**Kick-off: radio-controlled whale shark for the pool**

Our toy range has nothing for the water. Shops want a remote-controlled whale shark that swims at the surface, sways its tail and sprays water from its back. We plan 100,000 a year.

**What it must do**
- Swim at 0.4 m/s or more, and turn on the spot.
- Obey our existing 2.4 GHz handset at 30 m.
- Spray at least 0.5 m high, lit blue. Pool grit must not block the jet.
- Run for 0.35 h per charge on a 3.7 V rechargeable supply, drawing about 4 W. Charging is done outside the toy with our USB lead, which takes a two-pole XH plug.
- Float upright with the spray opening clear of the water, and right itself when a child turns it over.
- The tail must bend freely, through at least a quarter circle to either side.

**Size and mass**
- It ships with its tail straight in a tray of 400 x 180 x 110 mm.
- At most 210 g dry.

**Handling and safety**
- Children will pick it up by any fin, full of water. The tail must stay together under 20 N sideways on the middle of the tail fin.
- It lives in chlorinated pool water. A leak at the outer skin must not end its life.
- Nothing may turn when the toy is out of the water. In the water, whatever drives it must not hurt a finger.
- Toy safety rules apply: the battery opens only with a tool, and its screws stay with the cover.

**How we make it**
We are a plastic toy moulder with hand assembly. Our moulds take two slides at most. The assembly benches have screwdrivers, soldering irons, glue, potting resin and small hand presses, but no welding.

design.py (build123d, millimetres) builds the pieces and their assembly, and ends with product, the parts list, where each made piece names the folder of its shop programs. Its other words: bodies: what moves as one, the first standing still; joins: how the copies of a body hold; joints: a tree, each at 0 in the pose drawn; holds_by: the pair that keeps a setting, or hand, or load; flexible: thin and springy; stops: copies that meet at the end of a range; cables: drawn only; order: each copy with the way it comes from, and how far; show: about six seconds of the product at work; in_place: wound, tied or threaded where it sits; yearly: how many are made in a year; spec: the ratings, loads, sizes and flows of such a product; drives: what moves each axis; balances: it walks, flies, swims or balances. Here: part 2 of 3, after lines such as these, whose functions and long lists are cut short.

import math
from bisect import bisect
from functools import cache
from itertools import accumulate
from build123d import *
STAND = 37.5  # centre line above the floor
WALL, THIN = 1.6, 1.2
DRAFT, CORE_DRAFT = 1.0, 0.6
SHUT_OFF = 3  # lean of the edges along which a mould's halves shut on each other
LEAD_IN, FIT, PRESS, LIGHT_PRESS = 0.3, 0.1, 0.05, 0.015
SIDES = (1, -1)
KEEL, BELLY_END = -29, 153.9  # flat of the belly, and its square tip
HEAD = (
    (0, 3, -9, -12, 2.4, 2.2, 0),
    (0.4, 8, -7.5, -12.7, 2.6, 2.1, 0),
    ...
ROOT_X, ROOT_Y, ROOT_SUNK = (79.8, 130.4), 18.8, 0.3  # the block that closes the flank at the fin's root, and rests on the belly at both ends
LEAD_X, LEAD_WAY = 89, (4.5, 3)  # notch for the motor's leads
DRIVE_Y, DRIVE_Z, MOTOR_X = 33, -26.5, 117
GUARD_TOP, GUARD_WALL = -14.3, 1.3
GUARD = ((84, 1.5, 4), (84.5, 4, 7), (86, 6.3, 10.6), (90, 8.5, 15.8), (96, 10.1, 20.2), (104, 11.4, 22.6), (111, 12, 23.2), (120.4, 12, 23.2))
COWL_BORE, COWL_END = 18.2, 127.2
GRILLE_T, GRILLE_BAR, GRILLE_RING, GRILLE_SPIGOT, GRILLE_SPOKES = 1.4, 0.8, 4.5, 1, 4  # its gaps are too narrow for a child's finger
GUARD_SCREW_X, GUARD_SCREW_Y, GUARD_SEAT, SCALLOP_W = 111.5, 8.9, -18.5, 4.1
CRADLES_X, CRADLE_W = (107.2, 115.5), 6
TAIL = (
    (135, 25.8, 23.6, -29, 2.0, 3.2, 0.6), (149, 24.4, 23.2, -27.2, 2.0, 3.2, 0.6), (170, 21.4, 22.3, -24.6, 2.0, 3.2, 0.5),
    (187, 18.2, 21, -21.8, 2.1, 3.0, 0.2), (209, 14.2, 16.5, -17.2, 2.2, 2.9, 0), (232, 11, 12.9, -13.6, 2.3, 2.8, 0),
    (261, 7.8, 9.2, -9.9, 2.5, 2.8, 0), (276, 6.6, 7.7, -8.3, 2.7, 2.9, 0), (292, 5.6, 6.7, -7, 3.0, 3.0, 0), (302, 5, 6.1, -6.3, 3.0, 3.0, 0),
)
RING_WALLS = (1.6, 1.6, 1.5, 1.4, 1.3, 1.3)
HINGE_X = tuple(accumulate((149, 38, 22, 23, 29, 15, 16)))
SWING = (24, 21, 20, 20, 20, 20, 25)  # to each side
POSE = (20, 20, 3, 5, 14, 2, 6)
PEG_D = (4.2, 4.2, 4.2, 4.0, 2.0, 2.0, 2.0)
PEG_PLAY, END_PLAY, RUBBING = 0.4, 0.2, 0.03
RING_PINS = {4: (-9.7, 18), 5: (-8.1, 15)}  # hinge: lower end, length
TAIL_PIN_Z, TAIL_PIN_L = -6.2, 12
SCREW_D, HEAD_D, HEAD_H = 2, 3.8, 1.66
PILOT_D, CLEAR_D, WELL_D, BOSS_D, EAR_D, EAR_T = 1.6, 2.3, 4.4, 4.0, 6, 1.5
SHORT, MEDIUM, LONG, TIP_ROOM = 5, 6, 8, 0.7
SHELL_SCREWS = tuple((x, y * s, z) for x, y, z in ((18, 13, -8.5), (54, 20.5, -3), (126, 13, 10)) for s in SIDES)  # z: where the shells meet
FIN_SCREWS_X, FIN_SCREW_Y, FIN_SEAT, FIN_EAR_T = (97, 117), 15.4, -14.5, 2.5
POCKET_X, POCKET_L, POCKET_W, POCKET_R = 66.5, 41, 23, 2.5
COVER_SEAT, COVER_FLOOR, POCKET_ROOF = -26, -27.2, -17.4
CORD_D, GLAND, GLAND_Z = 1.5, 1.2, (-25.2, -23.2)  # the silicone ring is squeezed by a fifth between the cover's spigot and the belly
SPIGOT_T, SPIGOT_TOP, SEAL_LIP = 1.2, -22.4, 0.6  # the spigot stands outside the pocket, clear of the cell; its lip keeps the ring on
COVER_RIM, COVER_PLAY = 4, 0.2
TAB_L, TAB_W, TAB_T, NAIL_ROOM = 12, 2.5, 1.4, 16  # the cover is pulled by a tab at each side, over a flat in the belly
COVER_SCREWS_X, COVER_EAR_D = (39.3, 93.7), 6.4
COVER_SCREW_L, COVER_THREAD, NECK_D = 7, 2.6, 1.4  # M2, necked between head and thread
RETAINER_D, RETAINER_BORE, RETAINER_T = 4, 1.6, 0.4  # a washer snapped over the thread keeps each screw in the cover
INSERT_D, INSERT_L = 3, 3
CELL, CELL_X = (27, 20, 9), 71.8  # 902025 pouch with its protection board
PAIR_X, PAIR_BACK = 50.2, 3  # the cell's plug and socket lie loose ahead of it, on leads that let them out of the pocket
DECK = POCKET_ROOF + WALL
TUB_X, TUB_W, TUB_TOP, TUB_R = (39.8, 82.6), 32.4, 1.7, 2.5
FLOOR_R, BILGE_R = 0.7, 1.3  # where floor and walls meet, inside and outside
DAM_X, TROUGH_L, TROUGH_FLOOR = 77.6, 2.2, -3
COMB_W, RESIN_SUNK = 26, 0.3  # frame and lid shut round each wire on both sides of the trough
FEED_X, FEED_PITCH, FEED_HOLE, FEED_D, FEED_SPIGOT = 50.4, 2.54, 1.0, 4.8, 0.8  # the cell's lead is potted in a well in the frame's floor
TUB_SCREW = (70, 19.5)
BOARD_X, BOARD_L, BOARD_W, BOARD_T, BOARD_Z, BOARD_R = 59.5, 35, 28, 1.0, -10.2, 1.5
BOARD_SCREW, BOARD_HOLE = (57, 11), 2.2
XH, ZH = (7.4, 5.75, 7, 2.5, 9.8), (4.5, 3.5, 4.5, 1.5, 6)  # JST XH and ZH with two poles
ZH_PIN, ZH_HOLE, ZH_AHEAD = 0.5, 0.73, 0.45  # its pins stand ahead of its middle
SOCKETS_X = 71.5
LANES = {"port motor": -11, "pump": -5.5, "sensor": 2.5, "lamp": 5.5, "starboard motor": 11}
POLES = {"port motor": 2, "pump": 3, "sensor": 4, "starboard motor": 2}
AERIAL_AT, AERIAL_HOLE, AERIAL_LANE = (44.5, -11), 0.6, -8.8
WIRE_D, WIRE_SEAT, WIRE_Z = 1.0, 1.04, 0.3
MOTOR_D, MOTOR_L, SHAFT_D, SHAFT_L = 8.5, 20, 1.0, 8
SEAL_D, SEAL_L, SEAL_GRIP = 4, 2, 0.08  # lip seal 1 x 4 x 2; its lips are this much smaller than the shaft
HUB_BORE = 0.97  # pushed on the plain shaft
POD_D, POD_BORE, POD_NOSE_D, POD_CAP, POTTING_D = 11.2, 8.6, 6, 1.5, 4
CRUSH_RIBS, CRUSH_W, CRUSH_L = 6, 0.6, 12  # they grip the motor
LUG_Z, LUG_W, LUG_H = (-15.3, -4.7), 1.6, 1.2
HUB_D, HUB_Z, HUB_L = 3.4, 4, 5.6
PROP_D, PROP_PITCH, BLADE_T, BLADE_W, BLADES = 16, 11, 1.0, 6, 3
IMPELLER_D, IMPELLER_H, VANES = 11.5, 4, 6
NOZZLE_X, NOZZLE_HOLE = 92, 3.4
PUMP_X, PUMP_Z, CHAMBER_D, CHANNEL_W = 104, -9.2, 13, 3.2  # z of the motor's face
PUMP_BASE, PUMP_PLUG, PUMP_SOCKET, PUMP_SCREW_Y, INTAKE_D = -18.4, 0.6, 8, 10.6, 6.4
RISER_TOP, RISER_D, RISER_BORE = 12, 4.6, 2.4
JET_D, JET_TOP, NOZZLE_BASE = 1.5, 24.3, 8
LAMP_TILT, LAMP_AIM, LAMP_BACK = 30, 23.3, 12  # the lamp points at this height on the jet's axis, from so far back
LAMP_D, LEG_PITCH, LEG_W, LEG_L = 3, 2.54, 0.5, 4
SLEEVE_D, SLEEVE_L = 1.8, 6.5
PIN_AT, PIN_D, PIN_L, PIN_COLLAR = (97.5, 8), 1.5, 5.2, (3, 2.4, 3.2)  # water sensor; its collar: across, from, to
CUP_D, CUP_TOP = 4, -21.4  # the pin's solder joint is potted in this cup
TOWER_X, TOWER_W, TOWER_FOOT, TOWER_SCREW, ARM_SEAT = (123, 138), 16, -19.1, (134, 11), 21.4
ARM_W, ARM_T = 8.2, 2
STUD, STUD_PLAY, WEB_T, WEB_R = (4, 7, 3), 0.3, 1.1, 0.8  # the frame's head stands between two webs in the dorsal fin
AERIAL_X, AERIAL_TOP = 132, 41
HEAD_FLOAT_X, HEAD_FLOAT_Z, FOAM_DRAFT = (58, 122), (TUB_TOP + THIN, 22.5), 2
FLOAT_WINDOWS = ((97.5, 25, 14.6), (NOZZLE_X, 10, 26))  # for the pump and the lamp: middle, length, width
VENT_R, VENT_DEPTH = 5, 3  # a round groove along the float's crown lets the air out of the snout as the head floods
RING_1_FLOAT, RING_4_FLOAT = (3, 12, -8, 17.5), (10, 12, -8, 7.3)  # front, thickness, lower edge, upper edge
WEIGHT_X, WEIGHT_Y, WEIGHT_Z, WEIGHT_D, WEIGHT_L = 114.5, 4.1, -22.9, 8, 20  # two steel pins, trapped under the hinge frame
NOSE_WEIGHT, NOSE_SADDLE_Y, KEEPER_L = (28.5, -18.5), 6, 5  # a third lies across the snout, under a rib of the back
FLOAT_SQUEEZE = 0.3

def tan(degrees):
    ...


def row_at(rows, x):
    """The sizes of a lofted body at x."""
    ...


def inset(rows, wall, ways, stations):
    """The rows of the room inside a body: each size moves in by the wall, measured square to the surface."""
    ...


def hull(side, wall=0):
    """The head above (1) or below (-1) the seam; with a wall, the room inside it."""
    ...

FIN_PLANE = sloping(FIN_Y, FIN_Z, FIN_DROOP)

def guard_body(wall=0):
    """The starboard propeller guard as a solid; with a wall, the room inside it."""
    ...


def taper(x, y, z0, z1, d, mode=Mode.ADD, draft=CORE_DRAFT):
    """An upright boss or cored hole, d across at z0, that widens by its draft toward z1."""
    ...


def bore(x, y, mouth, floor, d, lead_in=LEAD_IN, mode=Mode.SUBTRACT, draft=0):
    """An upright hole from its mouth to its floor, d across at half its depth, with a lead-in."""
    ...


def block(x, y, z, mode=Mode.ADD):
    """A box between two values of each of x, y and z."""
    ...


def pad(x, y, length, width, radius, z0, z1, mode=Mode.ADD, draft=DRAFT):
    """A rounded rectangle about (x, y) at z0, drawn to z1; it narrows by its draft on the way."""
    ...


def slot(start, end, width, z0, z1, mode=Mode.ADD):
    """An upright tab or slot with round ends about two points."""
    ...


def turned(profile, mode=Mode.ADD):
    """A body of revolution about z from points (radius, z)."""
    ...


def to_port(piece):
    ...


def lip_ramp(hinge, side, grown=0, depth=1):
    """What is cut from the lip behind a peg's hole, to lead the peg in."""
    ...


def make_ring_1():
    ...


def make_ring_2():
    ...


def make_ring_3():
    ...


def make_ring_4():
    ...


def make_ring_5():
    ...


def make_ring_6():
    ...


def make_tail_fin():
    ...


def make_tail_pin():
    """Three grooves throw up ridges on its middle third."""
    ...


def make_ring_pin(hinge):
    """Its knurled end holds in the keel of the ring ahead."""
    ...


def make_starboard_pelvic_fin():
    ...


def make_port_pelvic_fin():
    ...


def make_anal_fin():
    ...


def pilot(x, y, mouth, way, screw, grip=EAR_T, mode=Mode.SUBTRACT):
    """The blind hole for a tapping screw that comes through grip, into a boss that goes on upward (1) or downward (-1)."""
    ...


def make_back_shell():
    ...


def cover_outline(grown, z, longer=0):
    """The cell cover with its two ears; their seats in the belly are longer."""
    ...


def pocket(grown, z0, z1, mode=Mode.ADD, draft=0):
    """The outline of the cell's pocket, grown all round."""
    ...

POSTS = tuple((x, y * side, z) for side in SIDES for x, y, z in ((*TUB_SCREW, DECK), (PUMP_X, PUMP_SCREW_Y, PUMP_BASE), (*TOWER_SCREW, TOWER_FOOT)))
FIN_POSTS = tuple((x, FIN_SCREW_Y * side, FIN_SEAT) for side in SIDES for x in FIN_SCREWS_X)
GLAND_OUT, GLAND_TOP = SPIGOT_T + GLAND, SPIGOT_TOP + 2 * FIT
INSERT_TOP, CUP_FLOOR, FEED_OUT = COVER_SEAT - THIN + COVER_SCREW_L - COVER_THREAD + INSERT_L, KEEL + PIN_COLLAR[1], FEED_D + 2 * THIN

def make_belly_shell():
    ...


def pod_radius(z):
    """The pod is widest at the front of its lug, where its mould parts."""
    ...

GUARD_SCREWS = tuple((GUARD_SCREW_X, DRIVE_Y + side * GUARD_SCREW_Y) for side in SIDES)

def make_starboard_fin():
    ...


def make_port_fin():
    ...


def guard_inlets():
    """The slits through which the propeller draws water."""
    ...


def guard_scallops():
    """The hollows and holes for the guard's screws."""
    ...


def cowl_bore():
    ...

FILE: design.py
@cache
def make_starboard_guard():
    with BuildPart() as room:
        add(guard_body(GUARD_WALL))
        for x, inward in ((GUARD[0][0] + GUARD_WALL + 0.2, 1), (GUARD[-1][0] - GUARD_WALL, -1)):
            split(bisect_by=Plane((x, 0, GUARD_TOP + 1), z_dir=(inward, 0, tan(CORE_DRAFT))))
        for (x, y), side in zip(GUARD_SCREWS, SIDES):
            pad(x, y + side * 3, SCALLOP_W + 2 * THIN, SCALLOP_W + 2 * THIN + 6, SCALLOP_W / 2 + THIN - FIT, GUARD_TOP, -STAND - 2, Mode.SUBTRACT, -CORE_DRAFT)
        for x in CRADLES_X:
            pad(x, DRIVE_Y, THIN, CRADLE_W, 0, DRIVE_Z - 4, -STAND, Mode.SUBTRACT, -CORE_DRAFT)
    with BuildPart() as piece:
        add(guard_body())
        add(room.part, mode=Mode.SUBTRACT)
        with BuildSketch(Plane.YZ.offset(GUARD[-1][0])):
            with Locations((DRIVE_Y, DRIVE_Z)):
                Circle(COWL_BORE / 2 + THIN + FIT)
        extrude(amount=COWL_END - GUARD[-1][0], taper=DRAFT)
        split(bisect_by=FIN_PLANE, keep=Keep.BOTTOM)
        add([cowl_bore(), guard_inlets(), guard_scallops()], mode=Mode.SUBTRACT)
        for x, y in GUARD_SCREWS:
            taper(x, y, GUARD_SEAT, GUARD_TOP, BOSS_D + 2 * FIT, Mode.SUBTRACT)
        for x in CRADLES_X:
            with Locations(Plane((x, DRIVE_Y, DRIVE_Z), z_dir=(1, 0, 0))):
                Cylinder(pod_radius(x - MOTOR_X), 1.6, mode=Mode.SUBTRACT)
    return piece.part


def make_port_guard():
    return to_port(make_starboard_guard())


def cover_wells():
    with BuildPart() as wells:
        for x in COVER_SCREWS_X:
            bore(x, 0, KEEL, COVER_SEAT - THIN, WELL_D - 2 * FIT, 0, Mode.ADD)
            bore(x, 0, COVER_SEAT - THIN, COVER_SEAT, CLEAR_D, 0, Mode.ADD)
    return wells.part


def make_cell_cover():
    with BuildPart() as piece:
        extrude(cover_outline(0, KEEL), amount=COVER_SEAT - KEEL)
        pad(POCKET_X, 0, TAB_L, POCKET_W + 2 * (COVER_RIM + TAB_W), TAB_W - 0.5, KEEL, KEEL + TAB_T, draft=0)
        pocket(GLAND_OUT - FIT, COVER_SEAT, GLAND_Z[0])
        pocket(SPIGOT_T, GLAND_Z[0], GLAND_Z[1])
        pocket(SPIGOT_T + SEAL_LIP, GLAND_Z[1], SPIGOT_TOP)
        pocket(FIT, SPIGOT_TOP, COVER_FLOOR, Mode.SUBTRACT, CORE_DRAFT)
        chamfer(piece.edges().group_by(Axis.Z)[-1], LEAD_IN)
        add(cover_wells(), mode=Mode.SUBTRACT)
    return piece.part


def make_cover_screw():
    """Its neck lets it come right out of the insert before its thread meets the washer."""
    radius, neck, length, shoulder = SCREW_D / 2, NECK_D / 2, COVER_SCREW_L, COVER_THREAD - COVER_SCREW_L
    with BuildPart() as piece:
        turned([(0, -length), (radius - 0.2, -length), (radius, 0.2 - length), (radius, shoulder), (neck, shoulder), (neck, 0), (0, 0)])
        screw_head()
    return piece.part


def make_retainer():
    with BuildPart() as piece:
        with BuildSketch():
            Circle(RETAINER_D / 2)
            Circle(RETAINER_BORE / 2, mode=Mode.SUBTRACT)
        extrude(amount=RETAINER_T)
    return piece.part


def make_insert():
    with BuildPart() as piece:
        turned([(SCREW_D / 2, 0), (INSERT_D / 2, 0), (INSERT_D / 2, -INSERT_L), (SCREW_D / 2, -INSERT_L)])
    return piece.part


def make_cell_seal():
    """A round cord, moulded to the outline of the gland."""
    grown = SPIGOT_T + GLAND / 2
    with BuildPart() as piece:
        with BuildSketch(mode=Mode.PRIVATE) as outline:
            RectangleRounded(POCKET_L + 2 * grown, POCKET_W + 2 * grown, POCKET_R + grown)
        with BuildSketch(Plane.YZ):
            with Locations((POCKET_W / 2 + grown, 0)):
                Circle(CORD_D / 2)
        sweep(path=outline.wire())
    return piece.part


TUB_MID, TUB_L, TUB_FLOOR = sum(TUB_X) / 2, TUB_X[1] - TUB_X[0], DECK + THIN
TUB_LEAN = (TUB_TOP - DECK) * tan(CORE_DRAFT)
ROOM_X, ROOM_W = (TUB_X[0] + TUB_LEAN + THIN, DAM_X), TUB_W - 2 * (TUB_LEAN + THIN)
TROUGH_X = DAM_X + THIN + TROUGH_L / 2


def under_trough():
    """The trough in which the leads are potted overhangs the frame's rear wall."""
    with BuildPart() as space:
        pad(DAM_X + THIN + 5 - TUB_LEAN, 0, 10, TUB_W + 4, 0, DECK, TROUGH_FLOOR - THIN, draft=SHUT_OFF)
        fillet(space.edges().group_by(Axis.Z)[-1].sort_by(Axis.X)[0], FLOOR_R)
    return space.part


def wire_seats():
    """Cuts a round seat for each wire through the trough."""
    lanes = [AERIAL_LANE] + [y + side * ZH[3] / 2 for y in LANES.values() for side in SIDES]
    with Locations(*(Plane((TROUGH_X, y, WIRE_Z), z_dir=(1, 0, 0)) for y in lanes)):
        Cylinder(WIRE_SEAT / 2, TROUGH_L + 4 * THIN, mode=Mode.SUBTRACT)


def feed_holes():
    """Cuts the holes for the cell's lead."""
    for side in SIDES:
        bore(FEED_X, side * FEED_PITCH / 2, POCKET_ROOF, TUB_FLOOR + THIN, WIRE_SEAT, 0)


def make_main_frame():
    with BuildPart() as room:
        pad(sum(ROOM_X) / 2, 0, ROOM_X[1] - ROOM_X[0], ROOM_W, TUB_R - THIN, TUB_TOP, TUB_FLOOR, draft=CORE_DRAFT)
        fillet(room.edges().group_by(Axis.Z)[0], FLOOR_R)
    with BuildPart() as piece:
        pad(TUB_MID, 0, TUB_L, TUB_W, TUB_R, DECK, TUB_TOP, draft=CORE_DRAFT)
        add(under_trough(), mode=Mode.SUBTRACT)
        fillet(piece.edges().group_by(Axis.Z)[0], BILGE_R)
        with BuildSketch(Plane.XY.offset(DECK)):
            with Locations((TUB_SCREW[0], 0)):
                SlotCenterToCenter(2 * TUB_SCREW[1], EAR_D, rotation=90)
        extrude(amount=EAR_T)
        add(room.part, mode=Mode.SUBTRACT)
        pad(TROUGH_X, 0, TROUGH_L, ROOM_W - 1, 0.5, TUB_TOP, TROUGH_FLOOR, Mode.SUBTRACT, CORE_DRAFT)
        bore(FEED_X, 0, DECK - FEED_SPIGOT, TUB_FLOOR + THIN, FEED_OUT, 0, Mode.ADD)
        chamfer(piece.edges().group_by(Axis.Z)[0], LEAD_IN)
        bore(FEED_X, 0, DECK - FEED_SPIGOT, TUB_FLOOR, FEED_D, 0)
        feed_holes()
        for side in SIDES:
            bore(TUB_SCREW[0], side * TUB_SCREW[1], DECK + EAR_T, DECK, CLEAR_D)
            taper(BOARD_SCREW[0], side * BOARD_SCREW[1], BOARD_Z, TUB_FLOOR, BOSS_D)
            pilot(BOARD_SCREW[0], side * BOARD_SCREW[1], BOARD_Z, -1, SHORT, BOARD_T)
            for end in SIDES:
                pad(BOARD_X + end * (BOARD_L / 2 - 2), side * (BOARD_W / 2 - 0.2), 1, 2.6, 0, BOARD_Z, TUB_FLOOR, draft=-CORE_DRAFT)
        block((DAM_X - 1, TUB_X[1] + 1), (-COMB_W / 2, COMB_W / 2), (WIRE_Z, TUB_TOP), Mode.SUBTRACT)
        wire_seats()
    return piece.part


def make_board_lid():
    """Its two combs dam the trough, which is then filled through the window between them."""
    comb = (COMB_W - FIT / 2) / 2
    with BuildPart() as piece:
        pad(TUB_MID, 0, TUB_L - 2 * TUB_LEAN, TUB_W - 2 * TUB_LEAN, TUB_R, TUB_TOP, TUB_TOP + THIN)
        length, width = ROOM_X[1] - ROOM_X[0] - 2 * FIT, ROOM_W - 2 * FIT
        pad(sum(ROOM_X) / 2, 0, length, width, TUB_R - THIN, TUB_TOP, TUB_TOP - 0.8, draft=0)
        chamfer(piece.edges().group_by(Axis.Z)[0], LEAD_IN)
        pad(sum(ROOM_X) / 2, 0, length - 2 * THIN, width - 2 * THIN, 0.5, TUB_TOP - 0.8, TUB_TOP, Mode.SUBTRACT, 0)
        block((DAM_X - 2 * LEAD_IN, TUB_X[1] - TUB_LEAN), (-comb, comb), (WIRE_Z, TUB_TOP))
        pad(TROUGH_X, 0, TROUGH_L, ROOM_W - 1, 0.5, WIRE_Z, TUB_TOP + THIN, Mode.SUBTRACT, 0)
        wire_seats()
    return piece.part


def make_trough_potting():
    with BuildPart() as piece:
        pad(TROUGH_X, 0, TROUGH_L, ROOM_W - 1, 0.5, TUB_TOP, TROUGH_FLOOR, draft=CORE_DRAFT)
        pad(TROUGH_X, 0, TROUGH_L, ROOM_W - 1, 0.5, TUB_TOP, TUB_TOP + THIN - RESIN_SUNK, draft=0)
        wire_seats()
    return piece.part


def make_feed_potting():
    """Poured from the pocket's side, it seals the cell's lead and the joint of frame and belly."""
    with BuildPart() as piece:
        bore(FEED_X, 0, POCKET_ROOF, DECK - FEED_SPIGOT, FEED_OUT + FIT, 0, Mode.ADD)
        bore(FEED_X, 0, DECK - FEED_SPIGOT, TUB_FLOOR, FEED_D, 0, Mode.ADD)
        feed_holes()
    return piece.part


def socket_y(lane):
    """A lane's wires take the first two poles of its socket."""
    return LANES[lane] + (POLES[lane] - 2) * ZH[3] / 2


def make_board():
    """The bare board, about its middle."""
    with BuildPart() as piece:
        with BuildSketch():
            RectangleRounded(BOARD_L, BOARD_W, BOARD_R)
            with Locations((AERIAL_AT[0] - BOARD_X, AERIAL_AT[1])):
                Circle(AERIAL_HOLE / 2, mode=Mode.SUBTRACT)
            for side in SIDES:
                with Locations((BOARD_SCREW[0] - BOARD_X, side * BOARD_SCREW[1])):
                    Circle(BOARD_HOLE / 2, mode=Mode.SUBTRACT)
                with Locations((FEED_X - BOARD_X, side * FEED_PITCH / 2)):
                    Circle(FEED_HOLE / 2, mode=Mode.SUBTRACT)
            for lane, poles in POLES.items():
                with Locations((SOCKETS_X - ZH_AHEAD - BOARD_X, socket_y(lane))), GridLocations(0, ZH[3], 1, poles):
                    Circle(ZH_HOLE / 2, mode=Mode.SUBTRACT)
        extrude(amount=BOARD_T)
    return piece.part


def plug_body(kind, mode, tight=0):
    """A JST housing with its key, as it sits in its socket."""
    width, depth, _, _, top = kind
    block((0.5 - depth / 2, depth / 2 - 0.5), (0.5 - width / 2 - tight, width / 2 - 0.5 + tight), (1.5, top), mode)
    block((-depth / 2, 0), (-0.4, 0.4), (1.5, top), mode)


def zh_for(lane):
    """Each further pole widens a JST ZH by its pitch."""
    return (ZH[0] + (POLES[lane] - 2) * ZH[3], *ZH[1:])


def make_lead_socket(lane):
    width, depth, height, pitch, _ = zh_for(lane)
    with BuildPart() as piece:
        block((-depth / 2, depth / 2), (-width / 2, width / 2), (0, height))
        plug_body(zh_for(lane), Mode.SUBTRACT)
        with Locations((-ZH_AHEAD, 0, -1.3)), GridLocations(0, pitch, 1, POLES[lane]):
            Box(ZH_PIN, ZH_PIN, 2.6)
    return piece.part


def make_cell_socket():
    width, depth, height, _, _ = XH
    with BuildPart() as piece:
        block((-depth / 2, depth / 2), (-width / 2, width / 2), (-PAIR_BACK, height))
        plug_body(XH, Mode.SUBTRACT)
    return piece.part


def make_plug(kind):
    with BuildPart() as piece:
        plug_body(kind, Mode.ADD, LIGHT_PRESS)
    return piece.part


def make_cell():
    with BuildPart() as piece:
        Box(*CELL, align=(Align.CENTER, Align.CENTER, Align.MIN))
        fillet(piece.edges().filter_by(Axis.X), 2)
    return piece.part


TOWER_TOP, ARM_TOP = ARM_SEAT + WALL, ARM_SEAT + ARM_T
TOWER_MID, TOWER_L = sum(TOWER_X) / 2, TOWER_X[1] - TOWER_X[0]
TOWER_FRONT = Plane((TOWER_X[0] + LEAD_IN, 0, TOWER_FOOT), z_dir=(1, 0, -tan(SHUT_OFF)))


def tower_room():
    """The hinge frame is open at the front, and aft under its arm; the edges of both openings lean."""
    with BuildPart() as room:
        pad(TOWER_MID - WALL - 1, 0, TOWER_L + 2, TOWER_W - 2 * WALL, 1, TOWER_FOOT, ARM_SEAT)
        pad(HINGE_X[0] - 5, 0, 24, ARM_W + FIT, 0, ARM_SEAT, TOWER_FOOT, draft=-SHUT_OFF)
        split(bisect_by=TOWER_FRONT)
    return room.part


def aerial_hole(mode):
    bore(AERIAL_X, 0, ARM_SEAT, ARM_TOP + STUD[2], WIRE_D + 0.5, mode=mode, draft=CORE_DRAFT)


def make_hinge_frame():
    with BuildPart() as piece:
        pad(TOWER_MID, 0, TOWER_L, TOWER_W, 2, TOWER_FOOT, TOWER_TOP)
        chamfer(piece.edges().group_by(Axis.Z)[-1], 2 * LEAD_IN)
        split(bisect_by=TOWER_FRONT)
        with BuildSketch(Plane.XY.offset(TOWER_FOOT)):
            with Locations((TOWER_SCREW[0], 0)):
                SlotCenterToCenter(2 * TOWER_SCREW[1], EAR_D, rotation=90)
        extrude(amount=EAR_T)
        slot((AERIAL_X, 0), (BELLY_END - ARM_W / 2, 0), ARM_W, ARM_SEAT, ARM_TOP)
        pad(AERIAL_X, 0, *STUD[:2], 1, ARM_TOP, ARM_TOP + STUD[2], draft=0)
        chamfer(piece.edges().group_by(Axis.Z)[-1], LEAD_IN)
        add(tower_room(), mode=Mode.SUBTRACT)
        bore(HINGE_X[0], 0, ARM_SEAT, ARM_TOP, PEG_D[0] + PEG_PLAY, 0)
        with Locations((HINGE_X[0], 0, 0)):
            add(lip_ramp(0, 1), mode=Mode.SUBTRACT)
        aerial_hole(Mode.SUBTRACT)
        for side in SIDES:
            bore(TOWER_SCREW[0], side * TOWER_SCREW[1], TOWER_FOOT + EAR_T, TOWER_FOOT, CLEAR_D)
    return piece.part


def make_aerial_potting():
    """It plugs the cut end of the aerial's braid, which would wick water into the board's casing."""
    with BuildPart() as piece:
        aerial_hole(Mode.ADD)
        bore(AERIAL_X, 0, ARM_SEAT, ARM_TOP + STUD[2], WIRE_SEAT, 0)
    return piece.part


def make_trim_weight():
    with BuildPart() as piece:
        Cylinder(WEIGHT_D / 2, WEIGHT_L, align=(Align.CENTER, Align.CENTER, Align.MIN))
        chamfer(piece.edges().filter_by(GeomType.CIRCLE), WEIGHT_D / 10)
    return piece.part


def float_windows(grown=0):
    with BuildPart() as windows:
        for x, length, width in FLOAT_WINDOWS:
            pad(x, 0, length + 2 * grown, width + 2 * grown, 3 + grown, HEAD_FLOAT_Z[0] - 1, HEAD_FLOAT_Z[1] + 1, draft=-FOAM_DRAFT / 2)
    return windows.part


def float_vent():
    """It rises under the back, from the float's front to the window for the pump."""
    front, rear = (Vector(x, 0, row_at(HEAD, x)[2] - WALL - VENT_DEPTH + VENT_R) for x in (HEAD_FLOAT_X[0] - VENT_R, NOZZLE_X - VENT_R))
    with BuildPart() as groove:
        with BuildSketch(Plane(front, z_dir=rear - front)):
            Circle(VENT_R)
        extrude(amount=(rear - front).length)
    return groove.part


def make_head_float():
    """It lies on the board's lid and round the pump, and the back shell squeezes it a little."""
    with BuildPart() as piece:
        add(hull(1, WALL - FLOAT_SQUEEZE))
        pad(sum(HEAD_FLOAT_X) / 2, 0, HEAD_FLOAT_X[1] - HEAD_FLOAT_X[0], 80, 0, *HEAD_FLOAT_Z, Mode.INTERSECT, FOAM_DRAFT)
        add([float_windows(), float_vent()], mode=Mode.SUBTRACT)
    return piece.part


RING_FLOATS = {0: RING_1_FLOAT, 3: RING_4_FLOAT}


def float_outline(ring):
    """Points (y, z) round a ring's float, from below: it fills the ring, and is squeezed a little at its narrow end."""
    front, thick, low, high = RING_FLOATS[ring]
    (_, half, top, bottom, above, below, _), = inset(TAIL, RING_WALLS[ring] - FLOAT_SQUEEZE, (1, 1, -1), [HINGE_X[ring] + front + thick])
    points = []
    for k in range(9):
        z = low + (high - low) * math.sin(k * math.pi / 18) / math.sin(8 * math.pi / 18)
        depth, power = (top, above) if z > 0 else (bottom, below)
        points.append(((half - tan(2 * DRAFT) * abs(z)) * (1 - (z / depth) ** power) ** (1 / power), z))
    return points + [(-y, z) for y, z in points[::-1]]


def make_ring_float(ring):
    points = float_outline(ring)
    with BuildPart() as piece:
        with BuildSketch():
            with BuildLine():
                Spline(points[:9])
                Line(points[8], points[9])
                Spline(points[9:])
                Line(points[-1], points[0])
            make_face()
        extrude(amount=RING_FLOATS[ring][1])
    return piece.part


def make_ring_1_float():
    return make_ring_float(0)


def make_ring_4_float():
    return make_ring_float(3)


# Drives

SEAL_SEAT = SEAL_L + 2 * FIT
POD_MOUTH, POD_SHOULDER, POD_TIP = -MOTOR_L - POD_CAP, THIN, SEAL_SEAT + THIN
MOUTH_R = POD_BORE / 2 - POD_MOUTH * tan(CORE_DRAFT)


def make_motor_can():
    with BuildPart() as piece:
        turned([(0, -MOTOR_L), (MOTOR_D / 2, -MOTOR_L), (MOTOR_D / 2, -LEAD_IN), (MOTOR_D / 2 - LEAD_IN, 0), (0, 0)])
        bore(0, 0, 0, 2 - MOTOR_L, SHAFT_D + PRESS, 0)
    return piece.part


def make_motor_rotor():
    """Its shaft is polished and its tip rounded, so that it passes the seal's lips."""
    with BuildPart() as piece:
        turned([(0, 2.1 - MOTOR_L), (SHAFT_D / 2, 2.1 - MOTOR_L), (SHAFT_D / 2, SHAFT_L), (0, SHAFT_L)])
        fillet(piece.edges().group_by(Axis.Z)[-1].filter_by(GeomType.CIRCLE), LEAD_IN)
    return piece.part


def make_shaft_seal():
    """Two thin lips lean toward the water; the room between them holds the grease."""
    outer, lip, root, sleeve = (SEAL_D + SEAL_GRIP) / 2, (SHAFT_D - SEAL_GRIP) / 2, SHAFT_D, SEAL_D / 2 - 0.6
    lips = [point for z in (SEAL_L / 2, 0) for point in ((sleeve, z + 0.35), (root + FIT, z + 0.35), (lip + 0.2, z + 0.85), (lip, z + 0.7), (root, z), (sleeve, z))]
    with BuildPart() as piece:
        turned([(outer, 0), (outer, SEAL_L), (sleeve, SEAL_L), *lips[:-1]])
    return piece.part


def make_motor_pod():
    crest = MOTOR_D / 2 - PRESS
    with BuildPart() as crush_rib:
        with BuildSketch(Plane.XZ):
            with BuildLine():
                Polyline((crest, 0), (crest, -CRUSH_L), (MOUTH_R, -CRUSH_L - 2), (MOUTH_R, 0), close=True)
            make_face()
        extrude(amount=CRUSH_W / 2, both=True)
    with BuildPart() as piece:
        turned([(0, POD_MOUTH), *((pod_radius(z), z) for z in (POD_MOUTH, LUG_Z[0], POD_SHOULDER - 0.5)), (pod_radius(0) - 0.5, POD_SHOULDER),
                (POD_NOSE_D / 2, POD_SHOULDER), (POD_NOSE_D / 2, POD_TIP - 0.6), (POD_NOSE_D / 2 - 0.6, POD_TIP), (0, POD_TIP)])
        pad(POD_D / 2, 0, 2 * LUG_H, LUG_W, 0, *LUG_Z, draft=CORE_DRAFT)
        turned([(0, POD_MOUTH), (MOUTH_R + 0.2, POD_MOUTH), (MOUTH_R, POD_MOUTH + 0.2), (POD_BORE / 2, 0), (0, 0)], Mode.SUBTRACT)
        with PolarLocations(0, CRUSH_RIBS):
            add(crush_rib.part)
        bore(0, 0, 0, SEAL_SEAT, SEAL_D)
        bore(0, 0, SEAL_SEAT, POD_TIP, SHAFT_D + 0.3, 0)
    return piece.part


def make_pod_cap():
    outer, spigot, nose = pod_radius(POD_MOUTH), MOUTH_R - FIT / 2, POD_MOUTH - POD_CAP
    with BuildPart() as piece:
        turned([(POTTING_D / 2, nose), (outer - 0.8, nose), (outer, nose + 0.8), (outer, POD_MOUTH), (spigot, POD_MOUTH),
                (spigot, -MOTOR_L - LEAD_IN), (spigot - LEAD_IN, -MOTOR_L), (POTTING_D / 2, -MOTOR_L)])
    return piece.part


def make_cap_potting():
    with BuildPart() as piece:
        with BuildSketch(Plane.XY.offset(-MOTOR_L)):
            Circle(POTTING_D / 2)
            with Locations(*((side * ZH[3] / 2, 0) for side in SIDES)):
                Circle(WIRE_SEAT / 2, mode=Mode.SUBTRACT)
        extrude(amount=-2 * POD_CAP)
    return piece.part


BLADE_Z = HUB_Z + HUB_L / 2
BLADE_RADII = (1, 2.5, 4, 5.5, 7, 8.5)


def blade_slope(radius):
    """Rise over run of a blade's chord; eased at the hub."""
    return PROP_PITCH / (2 * math.pi * math.hypot(radius, 2))


def blade_sheet(half, below, above, radii=BLADE_RADII):
    """The twisted sheet that a blade is cut from, half wide to each side, from below to above its middle."""
    with BuildPart() as sheet:
        loft([Face(Wire.make_polygon([(r, y, BLADE_Z + y * blade_slope(r) + z) for y, z in ((-half, below), (half, below), (half, above), (-half, above))]))
              for r in radii])
    return sheet.part


def blade():
    """One blade: an ellipse, seen along the shaft, cut from the twisted sheet."""
    with BuildPart() as body:
        with BuildSketch():
            with Locations((PROP_D / 4 + 0.4, 0)):
                Ellipse(PROP_D / 4 - 0.4, BLADE_W / 2)
        extrude(amount=20)
        add(blade_sheet(BLADE_W / 2 + 0.5, -BLADE_T / 2, BLADE_T / 2), mode=Mode.INTERSECT)
    return body.part


@cache
def make_starboard_propeller():
    """Right-handed."""
    with BuildPart() as piece:
        turned([(0, HUB_Z), (HUB_D / 2, HUB_Z), (HUB_D / 2, HUB_Z + HUB_L - 0.7), (HUB_D / 2 - 0.7, HUB_Z + HUB_L), (0, HUB_Z + HUB_L)])
        with PolarLocations(0, BLADES):
            add(blade())
        bore(0, 0, HUB_Z, SHAFT_L, HUB_BORE)
    return piece.part


def make_port_propeller():
    return to_port(make_starboard_propeller())


def make_guard_grille():
    """It rests on the rear end of the guard's ring, so that a push doesn't drive it into the propeller."""
    face, outer, spigot, inner = COWL_END - MOTOR_X, COWL_BORE / 2 + THIN - FIT, (COWL_BORE - FIT) / 2, COWL_BORE / 2 - GRILLE_BAR
    with BuildPart() as piece:
        turned([(inner, face - GRILLE_SPIGOT), (spigot, face - GRILLE_SPIGOT), (spigot, face), (outer, face), (outer, face + GRILLE_T), (inner, face + GRILLE_T)])
        with BuildSketch(Plane.XY.offset(face)):
            Circle(GRILLE_RING + GRILLE_BAR / 2)
            Circle(GRILLE_RING - GRILLE_BAR / 2, mode=Mode.SUBTRACT)
            Circle(HUB_D / 2)
            with PolarLocations(inner / 2, GRILLE_SPOKES):
                Rectangle(inner + 4 * FIT, GRILLE_BAR)
        extrude(amount=GRILLE_T)
    return piece.part


def make_impeller():
    with BuildPart() as piece:
        turned([(0, HUB_Z), (IMPELLER_D / 2, HUB_Z), (IMPELLER_D / 2, HUB_Z + 1), (HUB_D / 2, HUB_Z + 1),
                (HUB_D / 2, SHAFT_L + 0.4), (HUB_D / 2 - 0.7, SHAFT_L + 1.1), (0, SHAFT_L + 1.1)])
        with BuildSketch(Plane.XY.offset(HUB_Z + 1)):
            with PolarLocations(IMPELLER_D / 4 + 0.4, VANES):
                Rectangle(IMPELLER_D / 2 - 1.2, 0.9)
        extrude(amount=IMPELLER_H - 1)
        bore(0, 0, HUB_Z, SHAFT_L, HUB_BORE)
    return piece.part


# Pump

PUMP_ROOF = PUMP_Z - POD_SHOULDER


def volute(grown, z):
    """The pump's chamber, with the channel that leaves it on a tangent for the riser."""
    reach, off = PUMP_X - NOZZLE_X, (CHAMBER_D - CHANNEL_W) / 2 - FIT
    angle, length = math.asin(off / reach), math.sqrt(reach ** 2 - off ** 2)
    with BuildSketch(Plane.XY.offset(z)) as outline:
        with Locations((PUMP_X, 0)):
            Circle(CHAMBER_D / 2 + grown)
        with Locations((NOZZLE_X + length / 2 * math.cos(angle), length / 2 * math.sin(angle))):
            SlotCenterToCenter(length, CHANNEL_W + 2 * grown, rotation=math.degrees(angle))
    return outline.sketch


def pump_passage():
    with BuildPart() as passage:
        extrude(volute(0, PUMP_BASE), amount=PUMP_ROOF - THIN - PUMP_BASE, taper=CORE_DRAFT)
        taper(NOZZLE_X, 0, RISER_TOP, PUMP_ROOF - THIN, RISER_BORE)
    return passage.part


def make_pump_body():
    with BuildPart() as piece:
        extrude(volute(THIN + FIT, PUMP_BASE), amount=PUMP_ROOF - PUMP_BASE, taper=CORE_DRAFT)
        with BuildSketch(Plane.XY.offset(PUMP_BASE)):
            with Locations((PUMP_X, 0)):
                SlotCenterToCenter(2 * PUMP_SCREW_Y, EAR_D, rotation=90)
        extrude(amount=EAR_T)
        taper(PUMP_X, 0, PUMP_ROOF + PUMP_SOCKET, PUMP_ROOF, POD_D + 2 * THIN)
        taper(NOZZLE_X, 0, RISER_TOP, PUMP_ROOF, RISER_D)
        chamfer(piece.edges().group_by(Axis.Z)[-1], LEAD_IN)
        add(pump_passage(), mode=Mode.SUBTRACT)
        taper(PUMP_X, 0, PUMP_ROOF, PUMP_ROOF + PUMP_SOCKET, 2 * pod_radius(POD_SHOULDER) + FIT, Mode.SUBTRACT)
        taper(PUMP_X, 0, PUMP_ROOF + PUMP_SOCKET - 2 * LEAD_IN, PUMP_ROOF + PUMP_SOCKET, POD_D - 2 * LEAD_IN, Mode.SUBTRACT, 45)
        bore(PUMP_X, 0, PUMP_ROOF, PUMP_ROOF - THIN, POD_NOSE_D + FIT)
        block((PUMP_X - LUG_W / 2 - FIT, PUMP_X + LUG_W / 2 + FIT), (0, POD_D), (PUMP_Z - LUG_Z[1] - 2 * FIT, PUMP_ROOF + PUMP_SOCKET), Mode.SUBTRACT)
        for side in SIDES:
            bore(PUMP_X, side * PUMP_SCREW_Y, PUMP_BASE + EAR_T, PUMP_BASE, CLEAR_D)
    return piece.part


def make_pump_cover():
    with BuildPart() as piece:
        extrude(volute(THIN + FIT, PUMP_BASE), amount=-THIN)
        extrude(volute(-FIT / 2, PUMP_BASE), amount=PUMP_PLUG, taper=20)
        taper(PUMP_X, 0, KEEL + WALL + LEAD_IN, PUMP_BASE - THIN, INTAKE_D + 2 * THIN)
        chamfer(piece.edges().group_by(Axis.Z)[0], LEAD_IN)
        taper(PUMP_X, 0, PUMP_BASE + PUMP_PLUG, KEEL + WALL, INTAKE_D, Mode.SUBTRACT)
    return piece.part


NOZZLE_SEAT, NOZZLE_H = RISER_TOP - NOZZLE_BASE, JET_TOP - NOZZLE_BASE

LAMP_SEAT = Pos(0, 0, LAMP_AIM - NOZZLE_BASE) * Rot(LAMP_TILT, 0, 0) * Pos(0, 0, -LAMP_BACK) * Rot(0, 0, 90)  # in the nozzle
LAMP_FLANGE, LAMP_FLOOR = 1, 5.4


def waterway():
    """The socket for the riser, and the bore that narrows to the jet."""
    socket = (RISER_D + FIT) / 2
    with BuildPart() as passage:
        turned([(0, 0), (socket + LEAD_IN, 0), (socket + FIT / 2, LEAD_IN), (socket, NOZZLE_SEAT), (RISER_BORE / 2, NOZZLE_SEAT),
                (JET_D / 2 + FIT, NOZZLE_SEAT + 2.5), (JET_D / 2, NOZZLE_H), (0, NOZZLE_H)])
    return passage.part


def lamp_cradle():
    """The lamp's seat is open toward the snout; clear glue fills it round the lamp."""
    with BuildPart() as cradle:
        slot((0, 0), (0, LAMP_D), LAMP_D + FIT, LAMP_FLANGE - LEAD_IN, LAMP_FLOOR)
    return cradle.part.moved(LAMP_SEAT)


def make_nozzle():
    """Clear: the lamp beside the riser shines up a tapered horn into the tip, and out of the back with the jet."""
    outer, neck, tip, horn = RISER_D / 2 + FIT + THIN, JET_D / 2 + THIN, NOZZLE_HOLE / 2 - FIT, LAMP_D / 2 + THIN
    with BuildPart(mode=Mode.PRIVATE) as lamp_boss:
        turned([(0, LAMP_FLANGE), (horn, LAMP_FLANGE), (horn - FIT, LAMP_FLOOR), (JET_D / 2, LAMP_BACK - 1.5), (0, LAMP_BACK - 1.5)])
    with BuildPart() as piece:
        turned([(0, 0), (outer + FIT, 0), (outer, NOZZLE_SEAT + 0.6), (neck + FIT, NOZZLE_SEAT + 2.6), (neck, NOZZLE_H - 1),
                (tip, NOZZLE_H), (0, NOZZLE_H)])
        with Locations(LAMP_SEAT):
            add(lamp_boss.part)
        add([waterway(), lamp_cradle()], mode=Mode.SUBTRACT)
    return piece.part


def make_lamp():
    with BuildPart() as piece:
        turned([(0, 0), (1.9, 0), (1.9, LAMP_FLANGE), (LAMP_D / 2, LAMP_FLANGE), (LAMP_D / 2, 3.66), (0, 3.66)])
        with Locations((0, 0, 3.66)):
            Sphere(LAMP_D / 2)
        with Locations(*((0, side * LEG_PITCH / 2, -LEG_L / 2) for side in SIDES)):
            Box(LEG_W, LEG_W, LEG_L)
    return piece.part


def make_lamp_sleeve():
    """As shrunk over a leg and the end of its wire."""
    with BuildPart() as piece:
        turned([(0, 0), (SLEEVE_D / 2, 0), (SLEEVE_D / 2, -SLEEVE_L), (0, -SLEEVE_L)])
        block((-LEG_W / 2, LEG_W / 2), (-LEG_W / 2, LEG_W / 2), (0, -LEG_L), Mode.SUBTRACT)
        bore(0, 0, -SLEEVE_L, -LEG_L, WIRE_D + FIT / 2, 0)
    return piece.part


def pin_profile():
    (across, low, high), radius = PIN_COLLAR, PIN_D / 2
    return [(0, 0), (radius - 0.2, 0), (radius, 0.2), (radius, low), (across / 2, low), (across / 2, high), (radius, high), (radius, PIN_L), (0, PIN_L)]


def make_sensor_pin():
    """It goes in from inside with its lead soldered on, and ends flush with the keel."""
    with BuildPart() as piece:
        turned(pin_profile())
    return piece.part


def make_pin_potting():
    (across, low, high), top = PIN_COLLAR, CUP_TOP - KEEL - RESIN_SUNK
    with BuildPart() as piece:
        turned([(across / 2, low), (CUP_D / 2, low), (CUP_D / 2 + (top - low) * tan(CORE_DRAFT), top), (WIRE_SEAT / 2, top), (WIRE_SEAT / 2, PIN_L),
                (PIN_D / 2, PIN_L), (PIN_D / 2, high), (across / 2, high)])
    return piece.part


def screw_head():
    turned([(0, 0), (HEAD_D / 2, 0), (HEAD_D / 2, 0.96), (1.3, HEAD_H), (0, HEAD_H)])
    for turn in (0, 90):
        with Locations(Location((0, 0, HEAD_H), (0, 0, turn))):
            Box(2, 0.5, 2, mode=Mode.SUBTRACT)


def make_screw(length):
    radius = SCREW_D / 2
    with BuildPart() as piece:
        turned([(0, -length), (0.2, -length), (radius, 1.6 - length), (radius, 0), (0, 0)])
        screw_head()
    return piece.part


# Places

AFLOAT = Location((0, 0, STAND), (0, 0, 90))
LINKS = list(accumulate(zip((0, *HINGE_X), HINGE_X, POSE), lambda at, step: at * Location((step[1] - step[0], 0, 0), (0, 0, -step[2])), initial=AFLOAT))[1:]
STARBOARD, PORT = (AFLOAT * Plane((MOTOR_X, side * DRIVE_Y, DRIVE_Z), x_dir=(0, 0, 1), z_dir=(1, 0, 0)).location for side in SIDES)
PUMP = AFLOAT * Plane((PUMP_X, 0, PUMP_Z), x_dir=(0, 1, 0), z_dir=(0, 0, -1)).location
DRIVES = (STARBOARD, PORT, PUMP)
BOARD_TOP = BOARD_Z + BOARD_T
LAMP = Pos(NOZZLE_X, 0, NOZZLE_BASE) * LAMP_SEAT
PAIR_Y, PAIR_Z = (XH[4] + PAIR_BACK) / 2, COVER_FLOOR + XH[1] / 2
PAIR = AFLOAT * Plane((PAIR_X, PAIR_BACK - PAIR_Y, PAIR_Z), x_dir=(0, 0, 1), z_dir=(0, 1, 0)).location


def upright(x, y, z):
    return AFLOAT * Pos(x, y, z)


def on_board(lane):
    return upright(SOCKETS_X, socket_y(lane), BOARD_TOP)


def inverted(x, y, z):
    return AFLOAT * Location((x, y, z), (180, 0, 0))


if __name__ == "__main__":
    short_screw, medium_screw, long_screw = (make_screw(length) for length in (SHORT, MEDIUM, LONG))
    can, rotor, seal, pod, cap, potting = make_motor_can(), make_motor_rotor(), make_shaft_seal(), make_motor_pod(), make_pod_cap(), make_cap_potting()
    socket, plug, pin, sleeve, weight = make_lead_socket("port motor"), make_plug(ZH), make_sensor_pin(), make_lamp_sleeve(), make_trim_weight()
    pin_potting, insert, cover_screw, retainer = make_pin_potting(), make_insert(), make_cover_screw(), make_retainer()
    grille = make_guard_grille()
    assembly = Compound(children=[
        AFLOAT * make_belly_shell(),  # Belly shell-1
        AFLOAT * make_back_shell(),  # Back shell-1
        AFLOAT * make_starboard_fin(),  # Starboard fin-1
        AFLOAT * make_port_fin(),  # Port fin-1
        AFLOAT * make_starboard_guard(),  # Starboard guard-1
        AFLOAT * make_port_guard(),  # Port guard-1
        LINKS[0] * make_ring_1(),  # Ring 1-1
        LINKS[1] * make_ring_2(),  # Ring 2-1
        LINKS[2] * make_ring_3(),  # Ring 3-1
        LINKS[3] * make_ring_4(),  # Ring 4-1
        LINKS[4] * make_ring_5(),  # Ring 5-1
        LINKS[5] * make_ring_6(),  # Ring 6-1
        LINKS[6] * make_tail_fin(),  # Tail fin-1
        LINKS[6] * Pos(0, 0, TAIL_PIN_Z) * make_tail_pin(),  # Tail pin-1
        LINKS[4] * Pos(0, 0, RING_PINS[4][0]) * make_ring_pin(4),  # Ring 5 pin-1
        LINKS[5] * Pos(0, 0, RING_PINS[5][0]) * make_ring_pin(5),  # Ring 6 pin-1
        LINKS[1] * make_starboard_pelvic_fin(),  # Starboard pelvic fin-1
        LINKS[1] * make_port_pelvic_fin(),  # Port pelvic fin-1
        LINKS[3] * make_anal_fin(),  # Anal fin-1
        AFLOAT * make_hinge_frame(),  # Hinge frame-1
        AFLOAT * Location((WEIGHT_X, WEIGHT_Y, WEIGHT_Z), (0, 90, 0)) * weight,  # Trim weight-1
        AFLOAT * Location((WEIGHT_X, -WEIGHT_Y, WEIGHT_Z), (0, 90, 0)) * weight,  # Trim weight-2
        AFLOAT * Location((NOSE_WEIGHT[0], WEIGHT_L / 2, NOSE_WEIGHT[1]), (90, 0, 0)) * weight,  # Trim weight-3
        AFLOAT * make_head_float(),  # Head float-1
        LINKS[0] * Plane.YZ.offset(RING_1_FLOAT[0]).location * make_ring_1_float(),  # Ring 1 float-1
        LINKS[3] * Plane.YZ.offset(RING_4_FLOAT[0]).location * make_ring_4_float(),  # Ring 4 float-1
        AFLOAT * make_main_frame(),  # Main frame-1
        AFLOAT * make_board_lid(),  # Board lid-1
        AFLOAT * make_trough_potting(),  # Trough potting-1
        AFLOAT * make_feed_potting(),  # Feed potting-1
        AFLOAT * make_aerial_potting(),  # Aerial potting-1
        upright(BOARD_X, 0, BOARD_Z) * make_board(),  # Board-1
        *[on_board(lane) * socket for lane in ("port motor", "starboard motor")],  # Lead socket
        *[on_board(lane) * plug for lane in ("port motor", "starboard motor")],  # Lead plug
        on_board("pump") * make_lead_socket("pump"),  # Pump socket-1
        on_board("pump") * make_plug(zh_for("pump")),  # Pump plug-1
        on_board("sensor") * make_lead_socket("sensor"),  # Signal socket-1
        on_board("sensor") * make_plug(zh_for("sensor")),  # Signal plug-1
        PAIR * make_cell_socket(),  # Cell socket-1
        PAIR * make_plug(XH),  # Cell plug-1
        upright(CELL_X, 0, COVER_FLOOR) * make_cell(),  # Cell-1
        upright(POCKET_X, 0, GLAND_Z[0] + CORD_D / 2) * make_cell_seal(),  # Cell seal-1
        AFLOAT * make_cell_cover(),  # Cell cover-1
        *[at * can for at in DRIVES],  # Motor can
        *[at * rotor for at in DRIVES],  # Motor rotor
        *[at * Pos(0, 0, SEAL_SEAT - SEAL_L) * seal for at in DRIVES],  # Shaft seal
        *[at * pod for at in DRIVES],  # Motor pod
        *[at * cap for at in DRIVES],  # Pod cap
        *[at * potting for at in DRIVES],  # Cap potting
        STARBOARD * make_starboard_propeller(),  # Starboard propeller-1
        PORT * make_port_propeller(),  # Port propeller-1
        *[at * grille for at in (STARBOARD, PORT)],  # Guard grille
        PUMP * make_impeller(),  # Impeller-1
        AFLOAT * make_pump_body(),  # Pump body-1
        AFLOAT * make_pump_cover(),  # Pump cover-1
        upright(NOZZLE_X, 0, NOZZLE_BASE) * make_nozzle(),  # Nozzle-1
        AFLOAT * LAMP * make_lamp(),  # Lamp-1
        *[AFLOAT * LAMP * Pos(0, side * LEG_PITCH / 2, 0) * sleeve for side in SIDES],  # Lamp sleeve
        *[upright(PIN_AT[0], side * PIN_AT[1], KEEL) * pin for side in SIDES],  # Sensor pin
        *[upright(PIN_AT[0], side * PIN_AT[1], KEEL) * pin_potting for side in SIDES],  # Pin potting
        *[upright(x, 0, INSERT_TOP) * insert for x in COVER_SCREWS_X],  # Cover insert
        *[inverted(x, y, z - EAR_T) * long_screw for x, y, z in SHELL_SCREWS],  # Shell screw
        *[upright(x, y, z + EAR_T) * medium_screw for x, y, z in POSTS],  # Post screw
        *[upright(x, y, z + FIN_EAR_T) * long_screw for x, y, z in FIN_POSTS],  # Fin screw
        *[inverted(x, side * y, GUARD_SEAT - EAR_T) * medium_screw for side in SIDES for x, y in GUARD_SCREWS],  # Guard screw
        *[inverted(x, 0, COVER_SEAT - THIN) * cover_screw for x in COVER_SCREWS_X],  # Cover screw
        *[upright(x, 0, COVER_SEAT) * retainer for x in COVER_SCREWS_X],  # Retaining washer
        *[upright(BOARD_SCREW[0], side * BOARD_SCREW[1], BOARD_TOP) * short_screw for side in SIDES],  # Board screw
    ])


def spot(x, y, z, frame=AFLOAT):
    return [round(v, 3) for v in (frame * Pos(x, y, z)).position]


def way(x, y, z, frame=AFLOAT):
    return [round(v, 4) for v in ((frame * Pos(x, y, z)).position - frame.position).normalized()]


def cable(colour, *route):
    """A wire in the head through points, each with its heading."""
    return {"d": WIRE_D, "finish": f"{colour} plastic", "through": [["head", spot(*at), way(*heading)] for at, heading in route]}


def cell_lead(side, colour):
    """From the cell's protection board along its side to its plug."""
    y, z = (CELL[1] + WIRE_D + FIT) / 2, PAIR_Z - side * 0.6
    return cable(colour, ((CELL_X + CELL[0] / 2 - 2, y, z), (-1, 0, 0)), ((PAIR_X + 4 + side * XH[3] / 2, y, z), (-1, 0, 0)),
                 ((PAIR_X + side * XH[3] / 2, PAIR_Y, PAIR_Z), (0, -1, 0)))


def flying_lead(side, colour):
    """From the board through the potted well to the cell's socket. Its 40 mm of slack lie folded over the plug."""
    y, z, out, back = side * FEED_PITCH / 2, POCKET_ROOF - 2.8 + side * 0.6, FEED_X - 1.6 - side * 0.6, FEED_X + 5
    return cable(colour, ((FEED_X, y, BOARD_Z), (0, 0, -1)), ((FEED_X, y, POCKET_ROOF + 0.5), (0, 0, -1)), ((out, 5.5, z), (0, 1, 0)),
                 (((out + back) / 2, 9, z), (1, 0, 0)), ((back, 5.5, z), (0, -1, 0)), ((back, -PAIR_Y, z), (0, -1, 0)),
                 (((back + PAIR_X + side * XH[3] / 2) / 2, -PAIR_Y - 3.4, (z + PAIR_Z) / 2), (-1, 0, -1)),
                 ((PAIR_X + side * XH[3] / 2, -PAIR_Y, PAIR_Z), (0, 1, 0)))


def leads(lane, *route):
    """The red and the black wire from a plug on the board along a route: points, each with its heading and the way from one wire to the other."""
    y, pitch = LANES[lane], ZH[3]
    start = [((SOCKETS_X - ZH_AHEAD, y, BOARD_TOP + ZH[4]), (0, 0, 1), (0, pitch, 0)),
             ((SOCKETS_X + 3.2, y, WIRE_Z), (1, 0, 0), (0, pitch, 0)), ((TUB_X[1] + 0.4, y, WIRE_Z), (1, 0, 0), (0, pitch, 0))]
    return [cable(colour, *((Vector(at) + Vector(apart) * side / 2, heading) for at, heading, apart in (*start, *route)))
            for side, colour in zip(SIDES, ("red", "black"))]


def motor_leads(lane, side):
    pitch, nose = ZH[3], MOTOR_X + POD_MOUTH - POD_CAP
    return leads(lane,
                 ((LEAD_X - 0.5, side * 12.5, -6), (0, side * 0.3, -1), (-side * 1.06, 1.06, 0)),
                 ((LEAD_X, side * (ROOT_Y + 0.2), FIN_SEAT + 1.3), (0, side, -0.1), (-side * pitch, 0, 0)),
                 ((LEAD_X, side * 26, FIN_SEAT + 0.8), (0, side, -0.15), (-side * pitch, 0, 0)),
                 ((LEAD_X, side * (DRIVE_Y - 0.6), -20.5), (0, side * 0.2, -1), (-side * pitch, 0, 0)),
                 ((nose - 0.2, side * DRIVE_Y, DRIVE_Z), (1, 0, 0), (0, 0, -side * pitch)),
                 ((MOTOR_X - MOTOR_L, side * DRIVE_Y, DRIVE_Z), (1, 0, 0), (0, 0, -side * pitch)))


PUMP_TOP = PUMP_Z - POD_MOUTH + POD_CAP
CABLES = [
    *motor_leads("starboard motor", 1),
    *motor_leads("port motor", -1),
    *leads("pump", ((NOZZLE_X, -5.5, 6), (1, 0, 1), (0, ZH[3], 0)), ((PUMP_X - 4.5, -2, PUMP_TOP + 4.5), (1, 0.5, 0.2), (0, ZH[3], 0)),
           ((PUMP_X, 0, PUMP_TOP + 0.2), (0, 0, -1), (0, ZH[3], 0)), ((PUMP_X, 0, PUMP_Z + MOTOR_L), (0, 0, -1), (0, ZH[3], 0))),
    *leads("lamp", ((NOZZLE_X - 4, 8.5, WIRE_Z), (1, 1, 0), (-1.1, 1.1, 0)), ((NOZZLE_X - 0.5, 11, 3.5), (0.2, 0, 1), (-2, 0, 0)),
           *((spot(0, 0, -down, LAMP), way(0, 0, 1, LAMP), (-LEG_PITCH, 0, 0)) for down in (SLEEVE_L + LEAD_IN, LEG_L))),
    *leads("sensor", ((87.5, 1.3, -3), (1, -0.3, -1.1), (0, 5, 0)), ((94, 0, -10), (0.6, 0, -1), (0, 16, 0)),
           *(((PIN_AT[0], 0, z), (0, 0, -1), (0, 2 * PIN_AT[1], 0)) for z in (CUP_TOP + 1, KEEL + PIN_L))),
    cell_lead(1, "red"), cell_lead(-1, "black"), flying_lead(1, "red"), flying_lead(-1, "black"),
    cable("grey",
          ((*AERIAL_AT, BOARD_TOP), (0, 0, 1)), ((AERIAL_AT[0] + 6, AERIAL_AT[1] + 0.5, -2.5), (1, 0.15, 0.2)),
          ((SOCKETS_X - 3, AERIAL_LANE, WIRE_Z), (1, 0, 0)), ((TUB_X[1] + 0.4, AERIAL_LANE, WIRE_Z), (1, 0, 0)),
          ((PUMP_X, AERIAL_LANE - 0.5, -3), (1, 0, -0.2)), ((TOWER_X[0], 0, -4), (1, 0.2, 0.1)),
          ((AERIAL_X, 0, ARM_SEAT - 4), (0, 0, 1)), ((AERIAL_X, 0, AERIAL_TOP), (0, 0, 1))),
]

TEAL, WHITE = "#146c76 plastic", "white plastic"
MOTOR = "coreless DC motor 8520, 3.7 V, 4 ohm, 17500 rpm, 0.7 W, with leads"
POTTING = {"bought": "epoxy potting resin", "material": "epoxy resin", "finish": "black plastic"}  # cast tight on the wires
TAIL_PIECES = [f"Ring {k}-1" for k in range(1, 7)] + ["Tail fin-1"]
TAIL_BODIES = [f"ring {k}" for k in range(1, 7)] + ["tail fin"]
ROTORS = {"starboard propeller": "Starboard propeller-1", "port propeller": "Port propeller-1", "impeller": "Impeller-1"}
SOCKETS, PLUGS = ([f"Lead {half}-1", f"Lead {half}-2", f"Pump {half}-1", f"Signal {half}-1"] for half in ("socket", "plug"))
UP, DOWN, AFT, FROM_LAMP = way(0, 0, 1), way(0, 0, -1), way(1, 0, 0), way(0, 0, -1, AFLOAT * LAMP)


def made(name, finish, material="ABS"):
    return {name: {"folder": name.lower().replace(" ", "_"), "material": material, "finish": finish}}


def copies(name, *numbers):
    return [f"{name}-{k}" for k in numbers]


def put(names, direction, travel=40):
    return {"put": [names] if isinstance(names, str) else names, "from": direction, "travel": travel}


def drive_unit(k):
    """Seal and motor go into the pod, and the cap is glued and potted."""
    back = way(0, 0, -1, DRIVES[k - 1])
    return {"group": f"drive {k}", "steps": [
        {"put": [f"Motor pod-{k}"]}, put(f"Shaft seal-{k}", back), put([f"Motor can-{k}", f"Motor rotor-{k}"], back), put(f"Pod cap-{k}", back),
        {"put": [f"Cap potting-{k}"], "in_place": "poured"}]}


def fin_unit(k, side):
    return {"group": f"{side} fin", "steps": [
        {"put": [f"{side} guard-1"]}, put(f"@drive {k}", AFT, 45), put(f"{side} fin-1", UP, 15), put(copies("Guard screw", 2 * k - 1, 2 * k), DOWN, 25),
        put(f"{side} propeller-1", AFT, 15), put(f"Guard grille-{k}", AFT, 15)]}


def wave(*sides):
    return {f"H{k + 1}": POSE[k] + side * SWING[k] for k, side in enumerate(sides)}


product = {
    "name": "Radio-controlled whale shark",
    "yearly": 100000,
    "pieces": {
        **made("Belly shell", WHITE), **made("Back shell", TEAL),
        **made("Starboard fin", TEAL), **made("Port fin", TEAL), **made("Starboard guard", WHITE), **made("Port guard", WHITE), **made("Guard grille", WHITE),
        **{name: piece for k in range(1, 7) for name, piece in made(f"Ring {k}", TEAL).items()}, **made("Tail fin", TEAL),
        **made("Starboard pelvic fin", WHITE), **made("Port pelvic fin", WHITE), **made("Anal fin", WHITE),
        **made("Hinge frame", "black plastic"), **made("Main frame", WHITE), **made("Board lid", WHITE),
        **made("Cell cover", WHITE), **made("Cell seal", "light grey rubber", "silicone"),
        **made("Motor pod", WHITE), **made("Pod cap", WHITE),
        **made("Starboard propeller", "black plastic", "PP"), **made("Port propeller", "black plastic", "PP"),
        **made("Impeller", WHITE, "acetal (POM)"), **made("Pump body", "black plastic"), **made("Pump cover", "black plastic"),
        **made("Nozzle", "clear", "PC"),
        **made("Head float", "black foam", "foam"), **made("Ring 1 float", "black foam", "foam"), **made("Ring 4 float", "black foam", "foam"),
        **made("Sensor pin", "stainless steel", "stainless steel 304"), **made("Board", "green plastic", "FR4"),
        "Motor can": {"bought": MOTOR, "finish": "steel", "material": "steel", "grams": 4.9},
        "Motor rotor": {"bought": MOTOR, "finish": "stainless steel", "material": "stainless steel", "grams": 0.15},
        "Tail pin": {"bought": f"grooved pin ISO 8742, {PEG_D[6]:g} x {TAIL_PIN_L}", "finish": "stainless steel", "material": "stainless steel"},
        **{f"Ring {hinge + 1} pin": {"bought": f"hinge pin {PEG_D[hinge]:g} x {length} with one knurled end", "finish": "stainless steel", "material": "stainless steel"}
           for hinge, (_, length) in RING_PINS.items()},
        "Trim weight": {"bought": f"ISO2338 {WEIGHT_D}x{WEIGHT_L}", "finish": "stainless steel"},
        "Shaft seal": {"bought": f"rotary shaft lip seal {SHAFT_D:g} x {SEAL_D} x {SEAL_L}, two lips, packed with silicone grease",
                       "finish": "black rubber", "material": "rubber NBR", "grams": 0.02},
        "Trough potting": POTTING, "Feed potting": POTTING, "Cap potting": POTTING, "Pin potting": POTTING, "Aerial potting": POTTING,
        "Cell": {"bought": "lithium polymer cell 902025, 3.7 V 400 mAh 15C, with protection board", "finish": "aluminium", "grams": 9},
        "Cell socket": {"bought": "XH wire-to-wire socket on leads, 2 poles, 3 A", "finish": WHITE, "material": "PA6", "grams": 0.3},
        "Cell plug": {"bought": "JST XHP-2 plug, 2 poles, 3 A", "finish": WHITE, "material": "PA6", "grams": 0.2},
        "Lead socket": {"bought": "JST B2B-ZR socket, 2 poles, 1 A", "finish": WHITE, "material": "PA6", "grams": 0.1},
        "Lead plug": {"bought": "JST ZHR-2 plug, 2 poles, 1 A", "finish": WHITE, "material": "PA6", "grams": 0.05},
        "Pump socket": {"bought": "JST B3B-ZR socket, 3 poles, 1 A", "finish": WHITE, "material": "PA6", "grams": 0.13},
        "Pump plug": {"bought": "JST ZHR-3 plug, 3 poles, 1 A", "finish": WHITE, "material": "PA6", "grams": 0.07},
        "Signal socket": {"bought": "JST B4B-ZR socket, 4 poles, 1 A", "finish": WHITE, "material": "PA6", "grams": 0.16},
        "Signal plug": {"bought": "JST ZHR-4 plug, 4 poles, 1 A", "finish": WHITE, "material": "PA6", "grams": 0.09},
        "Lamp": {"bought": "LED 3", "finish": "blue plastic"},
        "Lamp sleeve": {"bought": "heat-shrink sleeve 3:1, adhesive-lined", "finish": "black plastic", "material": "polyolefin", "grams": 0.02},
        **{name: {"bought": f"TAPPING {SCREW_D}x{LONG}", "finish": "stainless steel"} for name in ("Shell screw", "Fin screw")},
        **{name: {"bought": f"TAPPING {SCREW_D}x{MEDIUM}", "finish": "stainless steel"} for name in ("Post screw", "Guard screw")},
        "Cover screw": {"bought": f"captive pan head screw M{SCREW_D} x {COVER_SCREW_L}, necked, cross recess", "finish": "stainless steel", "material": "stainless steel",
                        "threads": [{"male": True, "d": SCREW_D, "pitch": 0.4, "from": [0, 0, COVER_THREAD - COVER_SCREW_L], "to": [0, 0, -COVER_SCREW_L]}]},
        "Retaining washer": {"bought": f"push-on retaining washer for M{SCREW_D} screws", "finish": WHITE, "material": "PA6", "flexible": True},
        "Cover insert": {"bought": f"INSERT M{SCREW_D}x{INSERT_L}"},
        "Board screw": {"bought": f"TAPPING {SCREW_D}x{SHORT}", "finish": "stainless steel"},
    },
